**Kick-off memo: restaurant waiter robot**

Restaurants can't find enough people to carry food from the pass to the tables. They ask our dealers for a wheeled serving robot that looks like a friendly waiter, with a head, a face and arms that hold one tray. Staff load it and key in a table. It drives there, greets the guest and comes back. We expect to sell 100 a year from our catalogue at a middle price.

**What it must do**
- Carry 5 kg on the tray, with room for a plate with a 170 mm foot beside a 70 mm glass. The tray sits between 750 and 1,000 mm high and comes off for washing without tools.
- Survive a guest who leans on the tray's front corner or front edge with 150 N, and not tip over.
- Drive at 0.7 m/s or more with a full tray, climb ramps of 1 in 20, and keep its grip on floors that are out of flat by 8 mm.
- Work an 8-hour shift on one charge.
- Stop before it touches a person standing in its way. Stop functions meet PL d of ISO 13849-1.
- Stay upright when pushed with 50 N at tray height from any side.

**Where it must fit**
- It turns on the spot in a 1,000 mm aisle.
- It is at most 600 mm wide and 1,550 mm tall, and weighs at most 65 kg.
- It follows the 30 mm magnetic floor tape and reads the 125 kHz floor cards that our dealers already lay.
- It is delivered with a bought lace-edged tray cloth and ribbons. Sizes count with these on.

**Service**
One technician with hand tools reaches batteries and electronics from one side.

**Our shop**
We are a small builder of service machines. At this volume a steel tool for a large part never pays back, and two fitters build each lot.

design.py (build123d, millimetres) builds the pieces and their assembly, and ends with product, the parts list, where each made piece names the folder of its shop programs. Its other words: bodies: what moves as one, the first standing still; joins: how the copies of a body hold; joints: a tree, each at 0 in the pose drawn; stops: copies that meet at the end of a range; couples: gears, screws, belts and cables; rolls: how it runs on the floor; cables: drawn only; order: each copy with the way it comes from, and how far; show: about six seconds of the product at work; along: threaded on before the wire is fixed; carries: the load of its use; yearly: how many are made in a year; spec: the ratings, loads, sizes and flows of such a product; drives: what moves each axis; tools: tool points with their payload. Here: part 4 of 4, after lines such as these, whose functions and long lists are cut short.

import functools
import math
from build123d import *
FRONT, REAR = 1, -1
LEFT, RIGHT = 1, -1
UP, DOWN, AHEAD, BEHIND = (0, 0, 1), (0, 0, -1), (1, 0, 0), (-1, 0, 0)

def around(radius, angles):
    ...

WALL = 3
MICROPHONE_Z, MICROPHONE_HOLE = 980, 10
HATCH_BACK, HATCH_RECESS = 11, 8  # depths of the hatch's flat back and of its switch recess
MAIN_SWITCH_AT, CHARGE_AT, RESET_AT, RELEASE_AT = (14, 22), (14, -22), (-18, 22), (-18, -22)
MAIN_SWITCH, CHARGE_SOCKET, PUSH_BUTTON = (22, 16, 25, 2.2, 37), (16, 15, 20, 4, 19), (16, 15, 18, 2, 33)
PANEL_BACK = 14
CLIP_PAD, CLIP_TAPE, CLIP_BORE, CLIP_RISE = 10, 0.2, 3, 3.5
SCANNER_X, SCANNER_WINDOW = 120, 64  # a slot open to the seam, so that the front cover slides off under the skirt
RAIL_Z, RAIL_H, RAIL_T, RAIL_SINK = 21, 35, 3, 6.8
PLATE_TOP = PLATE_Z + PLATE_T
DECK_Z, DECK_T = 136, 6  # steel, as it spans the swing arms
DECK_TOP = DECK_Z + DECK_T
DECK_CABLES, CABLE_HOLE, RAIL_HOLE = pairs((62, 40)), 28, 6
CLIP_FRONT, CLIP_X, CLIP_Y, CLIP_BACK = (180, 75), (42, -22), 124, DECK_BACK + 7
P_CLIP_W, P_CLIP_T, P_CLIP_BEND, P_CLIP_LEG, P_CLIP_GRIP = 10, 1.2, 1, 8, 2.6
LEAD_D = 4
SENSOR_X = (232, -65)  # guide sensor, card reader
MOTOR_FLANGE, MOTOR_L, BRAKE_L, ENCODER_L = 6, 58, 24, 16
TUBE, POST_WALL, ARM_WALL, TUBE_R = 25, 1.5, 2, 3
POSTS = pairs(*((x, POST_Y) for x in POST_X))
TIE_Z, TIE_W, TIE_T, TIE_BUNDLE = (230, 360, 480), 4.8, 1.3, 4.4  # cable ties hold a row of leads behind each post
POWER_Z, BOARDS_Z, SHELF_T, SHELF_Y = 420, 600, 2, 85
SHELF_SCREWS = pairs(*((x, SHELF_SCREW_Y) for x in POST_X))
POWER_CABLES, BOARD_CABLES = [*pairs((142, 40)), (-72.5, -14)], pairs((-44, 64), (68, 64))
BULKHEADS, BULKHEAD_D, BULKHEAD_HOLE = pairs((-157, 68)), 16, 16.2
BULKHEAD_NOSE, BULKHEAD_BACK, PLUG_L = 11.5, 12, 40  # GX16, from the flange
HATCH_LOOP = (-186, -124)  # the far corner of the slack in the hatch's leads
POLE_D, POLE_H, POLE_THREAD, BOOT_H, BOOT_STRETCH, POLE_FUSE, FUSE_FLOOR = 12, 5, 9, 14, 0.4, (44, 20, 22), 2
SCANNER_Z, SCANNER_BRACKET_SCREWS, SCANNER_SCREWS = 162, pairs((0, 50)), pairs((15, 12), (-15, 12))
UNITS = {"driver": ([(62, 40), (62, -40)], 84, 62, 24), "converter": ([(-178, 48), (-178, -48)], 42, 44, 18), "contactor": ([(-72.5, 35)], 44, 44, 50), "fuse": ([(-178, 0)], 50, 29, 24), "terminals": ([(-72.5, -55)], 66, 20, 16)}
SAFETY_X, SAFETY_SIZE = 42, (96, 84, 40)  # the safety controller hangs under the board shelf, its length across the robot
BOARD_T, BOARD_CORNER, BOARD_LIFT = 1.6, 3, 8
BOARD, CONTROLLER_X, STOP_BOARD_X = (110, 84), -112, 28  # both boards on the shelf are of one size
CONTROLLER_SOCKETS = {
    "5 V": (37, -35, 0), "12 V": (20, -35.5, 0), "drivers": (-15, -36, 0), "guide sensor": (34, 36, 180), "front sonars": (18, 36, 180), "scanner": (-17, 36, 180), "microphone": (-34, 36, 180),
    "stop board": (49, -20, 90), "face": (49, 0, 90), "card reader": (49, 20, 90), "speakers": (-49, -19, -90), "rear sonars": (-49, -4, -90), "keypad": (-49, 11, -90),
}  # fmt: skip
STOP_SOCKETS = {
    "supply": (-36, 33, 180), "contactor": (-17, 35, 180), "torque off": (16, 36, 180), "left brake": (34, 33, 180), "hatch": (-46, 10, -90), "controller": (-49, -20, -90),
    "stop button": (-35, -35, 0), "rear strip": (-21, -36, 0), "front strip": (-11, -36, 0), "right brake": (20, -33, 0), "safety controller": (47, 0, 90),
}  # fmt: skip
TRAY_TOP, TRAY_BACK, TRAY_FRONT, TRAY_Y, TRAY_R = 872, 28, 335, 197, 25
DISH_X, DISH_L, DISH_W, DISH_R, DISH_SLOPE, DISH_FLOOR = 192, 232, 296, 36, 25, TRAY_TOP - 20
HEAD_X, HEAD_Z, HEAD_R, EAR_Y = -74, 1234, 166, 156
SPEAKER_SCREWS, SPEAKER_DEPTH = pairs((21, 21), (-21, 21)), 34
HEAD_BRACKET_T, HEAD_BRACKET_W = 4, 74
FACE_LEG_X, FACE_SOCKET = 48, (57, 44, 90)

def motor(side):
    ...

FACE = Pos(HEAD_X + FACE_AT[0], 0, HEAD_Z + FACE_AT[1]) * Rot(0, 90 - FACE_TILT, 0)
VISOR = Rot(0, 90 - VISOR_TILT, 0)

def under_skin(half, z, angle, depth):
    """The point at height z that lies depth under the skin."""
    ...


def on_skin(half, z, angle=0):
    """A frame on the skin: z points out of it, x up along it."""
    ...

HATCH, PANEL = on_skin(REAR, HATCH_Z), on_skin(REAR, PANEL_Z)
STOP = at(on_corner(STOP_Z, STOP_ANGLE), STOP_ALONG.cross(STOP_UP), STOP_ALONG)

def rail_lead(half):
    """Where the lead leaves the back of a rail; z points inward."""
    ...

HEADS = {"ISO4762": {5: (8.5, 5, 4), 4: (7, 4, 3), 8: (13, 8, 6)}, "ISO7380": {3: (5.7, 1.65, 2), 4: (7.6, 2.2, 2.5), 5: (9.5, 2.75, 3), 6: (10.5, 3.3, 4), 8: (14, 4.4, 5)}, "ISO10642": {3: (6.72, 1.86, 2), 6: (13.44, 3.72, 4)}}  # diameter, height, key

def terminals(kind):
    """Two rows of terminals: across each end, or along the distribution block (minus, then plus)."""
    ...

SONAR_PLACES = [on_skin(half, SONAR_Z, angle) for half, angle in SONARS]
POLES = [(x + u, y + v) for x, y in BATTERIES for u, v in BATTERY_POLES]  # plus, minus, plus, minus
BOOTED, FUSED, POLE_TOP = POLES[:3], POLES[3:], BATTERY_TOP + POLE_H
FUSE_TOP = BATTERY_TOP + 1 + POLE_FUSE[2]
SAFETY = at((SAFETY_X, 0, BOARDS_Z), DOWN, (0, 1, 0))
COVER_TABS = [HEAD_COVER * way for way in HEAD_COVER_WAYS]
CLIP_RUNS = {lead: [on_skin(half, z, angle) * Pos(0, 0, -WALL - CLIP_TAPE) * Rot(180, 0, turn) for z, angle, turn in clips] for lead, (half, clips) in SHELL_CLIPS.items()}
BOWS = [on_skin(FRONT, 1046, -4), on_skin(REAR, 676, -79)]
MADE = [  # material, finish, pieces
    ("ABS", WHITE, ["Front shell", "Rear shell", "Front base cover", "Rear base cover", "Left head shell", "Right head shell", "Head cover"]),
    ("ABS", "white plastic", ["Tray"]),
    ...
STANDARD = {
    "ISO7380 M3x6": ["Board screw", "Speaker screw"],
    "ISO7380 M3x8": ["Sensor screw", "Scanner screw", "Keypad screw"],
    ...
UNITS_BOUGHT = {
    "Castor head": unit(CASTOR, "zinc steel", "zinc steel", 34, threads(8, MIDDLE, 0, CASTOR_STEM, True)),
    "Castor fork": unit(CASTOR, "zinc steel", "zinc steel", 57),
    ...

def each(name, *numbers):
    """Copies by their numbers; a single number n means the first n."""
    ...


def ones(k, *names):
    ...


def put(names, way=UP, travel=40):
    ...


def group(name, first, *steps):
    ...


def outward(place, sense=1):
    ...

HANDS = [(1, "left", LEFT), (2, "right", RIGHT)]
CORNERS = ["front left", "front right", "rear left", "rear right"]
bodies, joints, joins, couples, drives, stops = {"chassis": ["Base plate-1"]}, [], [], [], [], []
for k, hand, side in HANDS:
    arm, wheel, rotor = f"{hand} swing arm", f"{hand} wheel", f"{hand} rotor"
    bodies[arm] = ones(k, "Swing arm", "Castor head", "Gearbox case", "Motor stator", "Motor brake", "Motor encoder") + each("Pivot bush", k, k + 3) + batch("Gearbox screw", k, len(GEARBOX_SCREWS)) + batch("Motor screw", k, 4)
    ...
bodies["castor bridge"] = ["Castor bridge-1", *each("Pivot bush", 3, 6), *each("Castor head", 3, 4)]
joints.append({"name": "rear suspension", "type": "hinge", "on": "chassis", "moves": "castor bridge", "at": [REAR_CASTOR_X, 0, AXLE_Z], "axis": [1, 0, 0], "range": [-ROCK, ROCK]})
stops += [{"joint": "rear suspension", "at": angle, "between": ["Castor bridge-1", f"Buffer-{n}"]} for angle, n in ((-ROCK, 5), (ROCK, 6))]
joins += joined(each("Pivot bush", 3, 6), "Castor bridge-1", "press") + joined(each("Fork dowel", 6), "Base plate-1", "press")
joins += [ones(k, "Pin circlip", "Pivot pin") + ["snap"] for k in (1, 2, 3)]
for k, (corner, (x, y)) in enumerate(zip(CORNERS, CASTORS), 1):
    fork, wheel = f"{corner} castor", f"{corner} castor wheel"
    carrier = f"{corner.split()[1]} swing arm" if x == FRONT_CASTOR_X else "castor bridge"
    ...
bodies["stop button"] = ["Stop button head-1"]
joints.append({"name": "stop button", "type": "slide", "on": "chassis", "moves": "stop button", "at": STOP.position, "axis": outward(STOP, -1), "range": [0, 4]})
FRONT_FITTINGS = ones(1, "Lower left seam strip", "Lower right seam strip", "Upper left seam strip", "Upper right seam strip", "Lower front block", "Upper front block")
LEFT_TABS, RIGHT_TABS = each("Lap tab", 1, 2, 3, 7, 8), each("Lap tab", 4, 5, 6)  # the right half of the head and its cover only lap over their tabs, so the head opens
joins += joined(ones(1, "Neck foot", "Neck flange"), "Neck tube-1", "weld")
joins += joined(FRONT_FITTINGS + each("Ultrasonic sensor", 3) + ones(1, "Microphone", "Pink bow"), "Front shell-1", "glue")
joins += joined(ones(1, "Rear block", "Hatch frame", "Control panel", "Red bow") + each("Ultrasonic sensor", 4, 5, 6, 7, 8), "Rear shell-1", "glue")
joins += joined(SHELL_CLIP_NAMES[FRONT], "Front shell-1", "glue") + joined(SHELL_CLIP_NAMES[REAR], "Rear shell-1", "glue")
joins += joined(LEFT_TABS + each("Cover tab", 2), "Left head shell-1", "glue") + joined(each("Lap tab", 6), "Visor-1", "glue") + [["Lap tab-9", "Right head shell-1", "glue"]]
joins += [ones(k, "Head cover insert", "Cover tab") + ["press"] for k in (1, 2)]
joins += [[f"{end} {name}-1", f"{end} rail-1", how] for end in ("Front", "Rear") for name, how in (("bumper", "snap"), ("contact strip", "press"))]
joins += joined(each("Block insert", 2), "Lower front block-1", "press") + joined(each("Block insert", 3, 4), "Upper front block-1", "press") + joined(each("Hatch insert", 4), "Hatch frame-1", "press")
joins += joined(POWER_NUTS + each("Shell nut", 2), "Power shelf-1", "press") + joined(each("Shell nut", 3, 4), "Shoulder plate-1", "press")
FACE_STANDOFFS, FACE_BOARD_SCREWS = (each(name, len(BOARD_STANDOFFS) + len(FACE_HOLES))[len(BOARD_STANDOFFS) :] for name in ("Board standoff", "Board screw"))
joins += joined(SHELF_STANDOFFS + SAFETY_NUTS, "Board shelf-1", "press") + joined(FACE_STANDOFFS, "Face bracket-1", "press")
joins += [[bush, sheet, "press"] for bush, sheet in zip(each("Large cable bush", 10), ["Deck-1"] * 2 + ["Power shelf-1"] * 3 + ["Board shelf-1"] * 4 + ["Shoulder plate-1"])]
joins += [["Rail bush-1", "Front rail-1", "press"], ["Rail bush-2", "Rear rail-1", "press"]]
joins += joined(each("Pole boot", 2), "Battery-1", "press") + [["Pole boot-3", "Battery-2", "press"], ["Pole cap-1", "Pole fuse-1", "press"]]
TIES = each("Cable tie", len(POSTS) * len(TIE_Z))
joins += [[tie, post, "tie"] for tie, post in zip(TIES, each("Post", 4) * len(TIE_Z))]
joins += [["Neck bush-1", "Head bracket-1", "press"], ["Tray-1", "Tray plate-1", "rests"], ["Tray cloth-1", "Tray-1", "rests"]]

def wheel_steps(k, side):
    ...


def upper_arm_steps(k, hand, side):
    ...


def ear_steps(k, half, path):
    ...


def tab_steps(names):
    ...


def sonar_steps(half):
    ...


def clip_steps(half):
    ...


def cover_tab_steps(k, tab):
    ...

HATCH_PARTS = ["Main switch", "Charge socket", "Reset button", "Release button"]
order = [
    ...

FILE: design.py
    group("arm frame", "Cross beam-1", put(each("Arm tube", 2), AHEAD), put(each("Rivet nut", 4), DOWN), put(each("Mount nut", 4))), put("@arm frame"), put(each("Beam sleeve", 4)),
    group("neck", "Neck foot-1", put("Neck tube-1"), put("Neck flange-1")), put("@neck"), put(each("Beam bolt", 4), UP, 50), put(each("Beam nut", 4), DOWN),
    put(ones(1, "Shell socket", "Hatch socket")), put(each("Socket nut", 2), DOWN, 15),
    put(each("Small P-clip", 5) + each("Large P-clip", 2)), put(each("P-clip screw", 1, 2, 3, 4, 5, 7, 8)),
    *(step for k, _, side in HANDS for step in wheel_steps(k, side)),
    group("rear cover", "Rear base cover-1", put(ones(1, "Stop button body", "Stop button head"), outward(STOP)), put("Stop button nut-1", outward(STOP, -1))),
    put("@rear cover", BEHIND, 320), put("Front base cover-1", AHEAD, 260),
    *({"put": each("Cover screw", 10)[k - 1 :: 2], "path": [[0, 0, 20], [0, side * 150, 0]]} for k, _, side in HANDS),
    *({"put": [name], "in_place": "tied"} for name in TIES),
    group("front shell", "Front shell-1", *(put(name, BEHIND) for name in FRONT_FITTINGS), put(each("Block insert", 4), BEHIND), *sonar_steps(FRONT), *clip_steps(FRONT), put("Microphone-1", outward(on_skin(FRONT, MICROPHONE_Z), -1))),
    put("@front shell", AHEAD, 360), put(each("Front shell screw", 4), BEHIND, 440),
    put(each("Tray mount", 4)), *(put(f"{hand.title()} forearm-1", (0, side, 0), 70) for _, hand, side in HANDS), put(each("Forearm screw", 4), DOWN, 32),
    put("Tray plate-1"), put(each("Mount screw", 4)), put("Tray-1"),
    group("ears", "Head bracket-1", put("Neck bush-1"), *(step for k, _, side in HANDS for step in (put(f"Speaker-{k}", (0, -side, 0)), put(each("Speaker screw", *range(4 * k - 3, 4 * k + 1)), (0, -side, 0))))), put("@ears"),
    group("face", "Face bracket-1", put(FACE_STANDOFFS, outward(FACE, -1))), put("@face"), put(each("Neck screw", 4), UP, 15),
    put("Face board-1", outward(FACE)), put(FACE_BOARD_SCREWS, outward(FACE)),
    group("left head half", "Left head shell-1", *tab_steps(LEFT_TABS), *(step for k, tab in enumerate(COVER_TABS, 1) for step in cover_tab_steps(k, tab)), put("Visor-1", outward(VISOR), 160), *tab_steps(RIGHT_TABS)),
    group("right head half", "Right head shell-1", *tab_steps(["Lap tab-9"])),
    *ear_steps(1, "@left head half", [[0, 17, 0], [10, 30, 5], [0, 150, 0], [200, 0, 0]]), *ear_steps(2, "@right head half", [[0, -17, 0], [-8, -30, 5], [0, -150, 0]]),
    put("Head cover-1", BEHIND, 60), *(put(f"Head cover screw-{k}", outward(tab), 15) for k, tab in enumerate(COVER_TABS, 1)),
    # The batteries and the rear shell go on last: the hatch, two plugs behind it and four screws open the robot for batteries, boards and drivers.
    # The poles lie at the open back; the blade of the pole fuse goes in last and is pulled first, and without it no pole has a way back through the frame
    *({"put": [name], "path": [[0, 0, 45], [-320, 0, 0]]} for name in each("Battery", 2)),
    *({"put": [name], "path": [[0, 0, 60], [0, side * 200, 0]]} for k, _, side in HANDS for name in ones(k, "Clamp pad", "Battery clamp", "Clamp screw")),
    put("Pole fuse-1", UP, 20), put(each("Pole screw", 4)), put(each("Pole boot", 3) + ["Pole cap-1"], UP, 20),
    group("hatch", "Hatch-1", put(ones(1, *HATCH_PARTS), outward(HATCH)), put([f"{name} nut-1" for name in HATCH_PARTS], outward(HATCH, -1))),
    group(
        "rear shell", "Rear shell-1", put(ones(1, "Rear block", "Hatch frame", "Control panel"), AHEAD), put(each("Hatch insert", 4), outward(HATCH), 7), *sonar_steps(REAR), *clip_steps(REAR),
        put("Keypad-1", outward(PANEL)), put(each("Keypad screw", 4), outward(PANEL, -1)), *(step for hand in HANDS for step in upper_arm_steps(*hand)),
    ),
    put("@rear shell", BEHIND, 320), put(each("Rear shell screw", 4), BEHIND),
    *({"put": [f"{name} plug-1"], "path": [[0, 0, -40], [0, -side * 50, 0], [-120, 0, 0]]} for name, side in (("Shell", LEFT), ("Hatch", RIGHT))),
    put("@hatch", BEHIND, 60), put(each("Hatch screw", 4), outward(HATCH)),
    put("Tray cloth-1", (1, 0, 2), 320), put("Pink bow-1", outward(BOWS[0]), 20), put("Red bow-1", outward(BOWS[1])),
]  # fmt: skip


# ---------------------------------------------------------------- Cables
def cable(d, colour, *corners, start="chassis"):
    """Straight runs from corner to corner, bent at 3.6 diameters; start is the body that holds its first end."""
    points = [Vector(corner) for corner in corners]
    ways = [(b - a).normalized() for a, b in zip(points, points[1:])]
    through = [(points[0], ways[0])]
    for point, before, after in zip(points[1:], ways, ways[1:]):
        reach = 3.6 * d * math.tan(math.radians(before.get_angle(after)) / 2)
        through += [(point - before * reach, before), (point + after * reach, after)]
    through.append((points[-1], ways[-1]))
    return {"d": d, "finish": f"{colour} plastic", "through": [["chassis" if k else start, list(point), list(way)] for k, (point, way) in enumerate(through)]}


def spot(place, x=0, y=0, z=0):
    return (place * Pos(x, y, z)).position


def above(point, z):
    """From a point straight up to a height."""
    x, y, _ = point
    return [point, (x, y, z)]


def over(a, b, z):
    return above(a, z) + above(b, z)[::-1]


def terminal(kind, k, copy=0):
    (x, y), (u, v) = UNITS[kind][0][copy], terminals(kind)[k]
    return (x + u, y + v, POWER_Z + SHELF_T + UNITS[kind][3])


def socket(name, *contacts):
    """The middle of a socket, or the contacts that lie so far along and across it."""
    x0, sockets = (CONTROLLER_X, CONTROLLER_SOCKETS) if name in CONTROLLER_SOCKETS else (STOP_BOARD_X, STOP_SOCKETS)
    x, y, turn = sockets[name]
    return spot(Pos(x0 + x, y, BOARDS_Z + BOARD_LIFT + BOARD_T) * Rot(0, 0, turn), *contacts)


def down_to(name, height, *contacts):
    return above(socket(name, *contacts), BOARDS_Z + height)[::-1]


def up_to(name, hole, slot, height, *contacts):
    """Through one of the board shelf's holes, where up to seven cables lie side by side, and down into a socket."""
    (x, y), (u, v) = BOARD_CABLES[hole], [*around(8, range(0, 360, 60)), (0, 0)][slot]
    return [(x + u, y + v, BOARDS_Z - 35), (x + u, y + v, BOARDS_Z + height), *down_to(name, height, *contacts)]


def tied(post, y, low):
    """Up the back of a post, through its cable ties."""
    place = (POSTS[post][0] - TUBE / 2 - TIE_BUNDLE / 2, POSTS[post][1] + y)
    return [(*place, low), (*place, TIE_Z[-1] + 20)]


def into_plug(k, x, y, low):
    """Up into the cable clamp of the rear shell's plug or the hatch's."""
    return above((BULKHEADS[k][0] + x, BULKHEADS[k][1] + y, BOARDS_Z + SHELF_T - PLUG_L), low)[::-1]


def from_hatch(place, sizes, k):
    """From a part of the hatch to its plug, in a loop over the power shelf's right edge that lets the hatch come 130 off the shell and hang under its opening."""
    start, bend = behind(HATCH, *place, HATCH_RECESS + sizes[-1], 13 + 4 * (place[0] > 0))
    x, y = around(2.8, [90 * k - 135])[0]
    low = 488 - 4 * k
    return [start, bend, (bend.X, bend.Y - 6, low), (*HATCH_LOOP, low), (BULKHEADS[1][0] + x, HATCH_LOOP[1], low), *into_plug(1, x, y, low)]


def through_rail(half, rise):
    """From a contact strip through its rail, and up inside the cover."""
    place = rail_lead(half)
    return [spot(place, z=-RAIL_T), *above(spot(place, z=16), rise)]


def on_deck(x, y, bundle=1):
    """The middle of a lead in a P-clip for one lead or two."""
    return (x, y, DECK_TOP + P_CLIP_T + bundle * LEAD_D / 2)


def from_front(side):
    """Through the clip at the deck's front edge."""
    return [on_deck(CLIP_FRONT[0] + way * 28, side * CLIP_FRONT[1]) for way in (FRONT, REAR)]


def past_wheel(x, y, bundle, end):
    """From x through both clips beside a wheel, 20 or more from its tyre, and up behind the front post."""
    return [on_deck(x, y, bundle), *above(on_deck(CLIP_X[1] - end, y, bundle), 170)]


def clipped(lead, way, aside=0):
    """Up or down a shell's wall, through a run of its clips."""
    return [spot(clip, way * x, aside, CLIP_RISE) for clip in CLIP_RUNS[lead] for x in (-12, 12)]


def behind(place, x, y, depth, straight=25):
    return [spot(place, x, y, -depth), spot(place, x, y, -depth - straight)]


GAP_X, NECK_X = 28, -64  # cables rise between the batteries and the slot wall, and in the neck beside the cross beam
REAR_LEFT, REAR_RIGHT, FRONT_LEFT, FRONT_RIGHT = range(4)  # the board shelf's holes
LUGS = [(x, y, POLE_TOP + HEADS["ISO7380"][5][1]) for x, y in POLES]
FUSE_OUT = (FUSED[0][0] + POLE_FUSE[0] - POLE_FUSE[1] / 2 - 3.5, FUSED[0][1], FUSE_TOP)
UNDER_DECK, SOCKET_TOP = DECK_Z - P_CLIP_T - LEAD_D / 2, BOARDS_Z + SHELF_T + BULKHEAD_BACK
LEADS_X, LEADS_Y = POWER_CABLES[2]
SONAR_SOCKETS = [behind(place, 0, 0, 21, 18) for place in SONAR_PLACES]

# Rail        source                                       current  feeds
# 24 V        two 12 V 22 Ah batteries; the 30 A fuse on    26 A    the fuse block, by leads of 4 mm2. The frame is tied to minus behind that
#             their minus pole is also the isolator                 fuse, by 4 mm2 too: a short from any other pole or lead to the frame has to
#                                                                   pass it, and the capped screw ahead of it is at the frame's own potential
# 24 V drive  20 A fuse and contactor, 30 A                 20 A    both drivers' power stages, 10 A peak each; 2.5 and 1.5 mm2 wires
# 24 V logic  3 A fuse and main switch                      3 A     both converters, both drivers' logic (so they answer with the contactor
#                                                                   open), safety controller, contactor coil, relays, brakes: 1.8 A
# 24 V push   the same fuse, ahead of the main switch       3 A     the reset and release buttons in series, and through them both brakes: 0.4 A
# Charge      outside charger, 29 V, through a 4 A fuse     3 A     the batteries, also with the main switch off
# 12 V        converter, fused again on the controller      3 A     guide sensor, card reader, scanner, sonars, keypad: 0.7 A
# 5 V         converter                                     3 A     controller, amplifier, face board: 1.6 A at most
# Motors      each on its own driver: phases and Hall sensors in the 5.5 cable
# Encoders    on the driver's encoder input, 4 cable; the drivers take their speeds from the controller's first RS-485 line
# Sensors     guide sensor, card reader, sonars and keypad on its second RS-485 line, each lead in a socket of its own;
#             the controller ends the round when the battery is at 22 V
# Stop        the safety controller is wired through the stop board. Output A feeds the contactor's coil, the brakes and one
#             torque-off input of each driver; output B the brake relay and the other input. Either alone takes the torque
#             away and closes the brakes. They come on only if the mirror contacts show contactor and brake relay open and
#             the release relay picked up, and the brakes' own line is dead
#   latched   both contacts of the stop button (test pulses), both contact strips (end resistors), the charger's plug, the
#             release line, and a beat that the controller sends while both drivers answer it. After these, and after
#             switching on, the reset button must be pressed and let go
#   by itself the scanner's inner zone: the outputs come back without a reset once it has been clear for 2 s
#   starting  main switch on; the drivers boot on the logic rail and answer; the beat starts; reset; the contactor closes;
#             each driver takes hold of its wheel and closes its brake output; only then do the brakes lift
# Scanner     far set: the controller slows to a creep at 1350 ahead of the bumper, and the inner zone reaches 850. The safety
#             controller chooses the near set only while both drivers report under 0.15 m/s (their outputs are in series):
#             the controller halts at 300, and the inner zone reaches 100, 42 beyond the tray, for a stop of 21. So a guest
#             at the tray trips nothing, and the robot turns away on the spot (0.13 m/s at the wheels)
# Brakes      on the stop board's brake relay, 3 cable, so a coasting motor cannot hold them open. Its coil's current runs from
#             output B through both drivers' brake outputs. While the robot is switched on, the release relay parts the buttons
#             from the brakes and hands their line to the safety controller, which refuses a reset if either is stuck or shorted.
#             Switched off, it rolls while both buttons are held; one alone does nothing. With flat batteries the brakes slip at 110 N
# There is no fan: air enters under the skirt and leaves round the neck, and takes the batteries' gas with it.
# Every lead is as long as drawn. The front shell's two are plugged into the controller from the open back; the rear shell's
# and the hatch's each end in one plug, which is reached through the hatch's opening before the shell is drawn off.
# The stop button's lead comes and goes with the rear base cover: it rises through the cover's opening, past no clip, and is tied to
# the post and plugged into the stop board once the cover is on
cables = [
    cable(4.5, "red", *over(LUGS[2], LUGS[1], 362)),
    cable(5, "red", *above(LUGS[0], 384), (LEADS_X - 3, LEADS_Y + 4, 384), (LEADS_X - 3, LEADS_Y + 4, 470), (-140, -18, 470), *above(terminal("fuse", 1), 470)[::-1]),
    cable(5, "black", *above(FUSE_OUT, 376), (LEADS_X + 4, LEADS_Y - 3, 376), *over((LEADS_X + 4, LEADS_Y - 3, 400), terminal("terminals", 4), 466)),
    cable(4, "red", *over(terminal("fuse", 4), terminal("contactor", 1), 492)),
    cable(2, "red", *above(terminal("fuse", 5), 512), *up_to("supply", REAR_LEFT, 0, 38, -2.1, 2.75)),
    cable(2, "red", *above(terminal("fuse", 3), 504), *up_to("supply", REAR_LEFT, 5, 44, 2.1, 2.75)),
    cable(3, "grey", *above(terminal("terminals", 13), 496), (-44, 64, 515), *up_to("supply", REAR_LEFT, 6, 56, 0, -3.5)),
    cable(3, "grey", *over(terminal("terminals", 8), terminal("converter", 5, 0), 482)),
    cable(3, "grey", *over(terminal("terminals", 0), terminal("converter", 7, 1), 456)),
    cable(3, "grey", *above(terminal("converter", 8, 0), 522), *up_to("12 V", REAR_RIGHT, 3, 44)),
    cable(3, "grey", *above(terminal("converter", 6, 1), 490), *up_to("5 V", REAR_RIGHT, 2, 38)),
    cable(4, "grey", *above(terminal("contactor", 9), 490), (-40, 74, 505), *up_to("contactor", REAR_LEFT, 1, 62)),
    *(cable(3, "grey", *from_hatch(*part, k)) for k, part in enumerate(((RELEASE_AT, PUSH_BUTTON), (RESET_AT, PUSH_BUTTON), (CHARGE_AT, CHARGE_SOCKET), (MAIN_SWITCH_AT, MAIN_SWITCH)))),
    cable(6, "grey", *over((*BULKHEADS[1], SOCKET_TOP), socket("hatch"), BOARDS_Z + 78)),
    *(cable(3, "black", *over((BULKHEADS[0][0] + x, BULKHEADS[0][1], SOCKET_TOP), socket(name), BOARDS_Z + height)) for name, x, height in (("keypad", -2, 36), ("rear sonars", 2, 44))),
    cable(4, "grey", *over(socket("controller"), socket("stop board"), BOARDS_Z + 32)),
    cable(8.5, "grey", *behind(SAFETY, *terminals("safety")[16], -SAFETY_SIZE[2], -36), (*BOARD_CABLES[FRONT_RIGHT], BOARDS_Z - SAFETY_SIZE[2] - 36), *up_to("safety controller", FRONT_RIGHT, 6, 58)[1:]),
    cable(4, "grey", *above(terminal("driver", 0, 1), 500), *up_to("drivers", REAR_RIGHT, 4, 50)),
    cable(4, "grey", *over(terminal("driver", 6, 1), terminal("driver", 0, 0), 470)),
    cable(4, "grey", *above(terminal("driver", 6, 0), 500), *up_to("torque off", FRONT_LEFT, 3, 44)),
    cable(4, "grey", *over(terminal("driver", 5, 1), terminal("driver", 1, 0), 478)),
    cable(LEAD_D, "black", *behind(STOP, 0, 0, 36, 18), (-190, -132, 158), (-160, -106, 170), *tied(1, -2.3, 210), (-146, -82, 540), (-50, -78, 545), *up_to("stop button", REAR_RIGHT, 1, 40)),
    cable(LEAD_D, "black", *through_rail(REAR, 100), on_deck(-194, -CLIP_Y), *above(on_deck(-148, -CLIP_Y), 170), *tied(1, 2.3, 204), (-144, -76, 528), *up_to("rear strip", REAR_RIGHT, 0, 46)),
    cable(LEAD_D, "black", *through_rail(FRONT, 85), *from_front(RIGHT), *past_wheel(105, -CLIP_Y, 1, 20), *tied(3, 0, 205), *up_to("front strip", REAR_RIGHT, 5, 52)),
    cable(LEAD_D, "black", *above((SENSOR_X[0], 0, PLATE_TOP + 8), 100), *from_front(LEFT), *past_wheel(105, CLIP_Y + 2, 2, 20), *tied(2, 2.3, 210), *up_to("guide sensor", REAR_LEFT, 2, 56)),
    cable(LEAD_D, "black", *above((SENSOR_X[1], 0, PLATE_TOP + 8), UNDER_DECK), (-192, 0, UNDER_DECK), (-192, 30, 162), (-165, 100, 165), *tied(0, 0, 200), (-147, 72, 528), *up_to("card reader", REAR_LEFT, 4, 38)),
    cable(LEAD_D, "black", (SCANNER_X - 25, 12, SCANNER_Z + 6), (78, 12, SCANNER_Z + 6), *past_wheel(78, CLIP_Y - 2, 2, 24), *tied(2, -2.3, 205), *up_to("scanner", REAR_LEFT, 3, 44)),
    *(cable(3, "black", *SONAR_SOCKETS[a], *SONAR_SOCKETS[b][::-1]) for a, b in ((2, 0), (0, 1), (4, 6), (6, 7), (7, 5), (5, 3))),
    cable(3, "black", SONAR_SOCKETS[1][0], spot(SONAR_PLACES[1], 0, 0, -34), spot(SONAR_PLACES[1], 26, 0, -34), *clipped("front sonars", 1), (45, 80, BOARDS_Z + 72), *down_to("front sonars", 72)),
    cable(3, "black", *SONAR_SOCKETS[3], *clipped("rear sonars", 1), *into_plug(0, 1.6, 0, 520)),
    cable(3, "black", *behind(PANEL, -15, 0, PANEL_BACK - WALL, 20), *clipped("keypad", -1)[:4], under_skin(REAR, 705, 35, 9), *clipped("keypad", -1)[4:], (-190, 100, 530), *into_plug(0, -1.6, 0, 530)),
    *(cable(1.2, colour, *behind(on_skin(FRONT, MICROPHONE_Z), 0, -y, 5.5, 12), *clipped("microphone", -1, 0.7 * y), (10, 85 + y, 740), *down_to("microphone", 100 - y, -y)) for colour, y in (("red", 1), ("black", -1))),
    cable(4, "black", *over(terminal("terminals", 7), (*SHELF_SCREWS[3], POWER_Z + SHELF_T + 2.2), 456)),  # ties the frame to minus
    cable(4, "grey", *above(socket("face"), 720), (NECK_X, 0, 780), (NECK_X, 0, 880), (HEAD_X + 4, 0, 1050), (HEAD_X + 4, 0, 1125), (-45, 52, 1140), (20, 48, 1160), spot(FACE, *FACE_SOCKET[:2], 40), spot(FACE, *FACE_SOCKET[:2], BOARD_T)),
]  # fmt: skip
for copy, (_, hand, side) in enumerate(HANDS):
    cables.append(cable(3, "red", *over(terminal("contactor", 7 - copy), terminal("driver", 3, copy), 495)))
    cables.append(cable(2, "red", *over(terminal("terminals", 11 + 4 * copy), terminal("driver", 2, copy), 506 - 34 * copy)))  # the driver's logic supply
    cables.append(cable(3, "black", *over(terminal("terminals", 5 + copy), terminal("driver", 4, copy), 486 - 22 * copy)))
    cables.append(cable(3, "grey", *above(socket("speakers", -2 * side), 700), (NECK_X, side * 5, 780), (NECK_X, side * 5, 880), (HEAD_X - 2, side * 5, 1050), (HEAD_X - 2, side * 5, 1170), (HEAD_X, side * 90, HEAD_Z), (HEAD_X, side * (EAR_Y - WALL - HEAD_BRACKET_T - SPEAKER_DEPTH), HEAD_Z)))
    leads = [  # size, place across, and the way from the swing arm to the deck's hole
        (5.5, 0, [spot(motor(side), 36, 0, 34), (68, side * 40, 126), (60, side * 40, DECK_TOP + 5)]),
        (3, 1, above(spot(motor(side), 24, 0, MOTOR_L + 19), 126) + [(64, side * 50, 128), (59, side * 47, DECK_TOP + 4)]),
        (4, -1, above(spot(motor(side), 18, 0, MOTOR_L + BRAKE_L + 11), 126) + [(105, side * 34, 126), (68, side * 32, 126), (58, side * 33, DECK_TOP + 3)]),
    ]
    for d, k, way in leads:
        y, x = side * (DECK_CABLES[0][1] + 7 * k), POWER_CABLES[0][0]
        end = [(x, y, 480), *up_to(f"{hand} brake", FRONT_LEFT + copy, 4 * copy, 38)] if k == 1 else above(terminal("driver", 10 + side * k, copy), 475)[::-1]
        cables.append(cable(d, "black", *way, (GAP_X, y, 172), (GAP_X, y, 345), (x, y, 385), *([] if k == 1 else [(x, y, 475)]), *end, start=f"{hand} swing arm"))

product = {
    "name": "Meal delivery robot",
    "yearly": 100,
    "pieces": {
        **{name: {"folder": name.lower().replace(" ", "_"), "material": material, "finish": finish} for material, finish, names in MADE for name in names},
        **{name: {"bought": size} for size, names in STANDARD.items() for name in names},
        **UNITS_BOUGHT,
    },
    "bodies": bodies,
    "joins": joins,
    "joints": joints,
    "stops": stops,
    "couples": couples,
    "drives": drives,
    "rolls": {"along": [1, 0, 0], "wheels": [[f"{hand} wheel", f"Wheel tyre-{k}"] for k, hand, _ in HANDS] + [[f"{corner} castor wheel", f"Castor wheel-{k}"] for k, corner in enumerate(CORNERS, 1)]},
    "tools": [{"on": "Tray-1", "at": [DISH_X, 0, DISH_FLOOR], "payload_kg": 5}],
    "carries": [{"on": ["Tray-1"], "newtons": 50}],
    "cables": cables,
    "order": order,
    "show": [
        {"light": True, "seconds": 0.5},
        {"move": {"roll": 700}, "seconds": 2.5},
        {"move": {"roll": 600, **{f"{corner} castor": 180 for corner in CORNERS}}, "seconds": 1},
        {"move": {"roll": 0}, "seconds": 2},
    ],
    "spec": {
        "size": [None, None, HEAD_Z + HEAD_R],
        "grams": 55000,
        "volts": 24,
        "watts": 50,  # the mean over a shift
        "run_hours": 8,
        "loads": [{"on": "Tray-1", "newtons": 150, "way": DOWN, "at": [TRAY_FRONT - 15, y, TRAY_TOP]} for y in (TRAY_Y - 17, 0)],  # a guest leans on the tray's corner or edge
    },
}
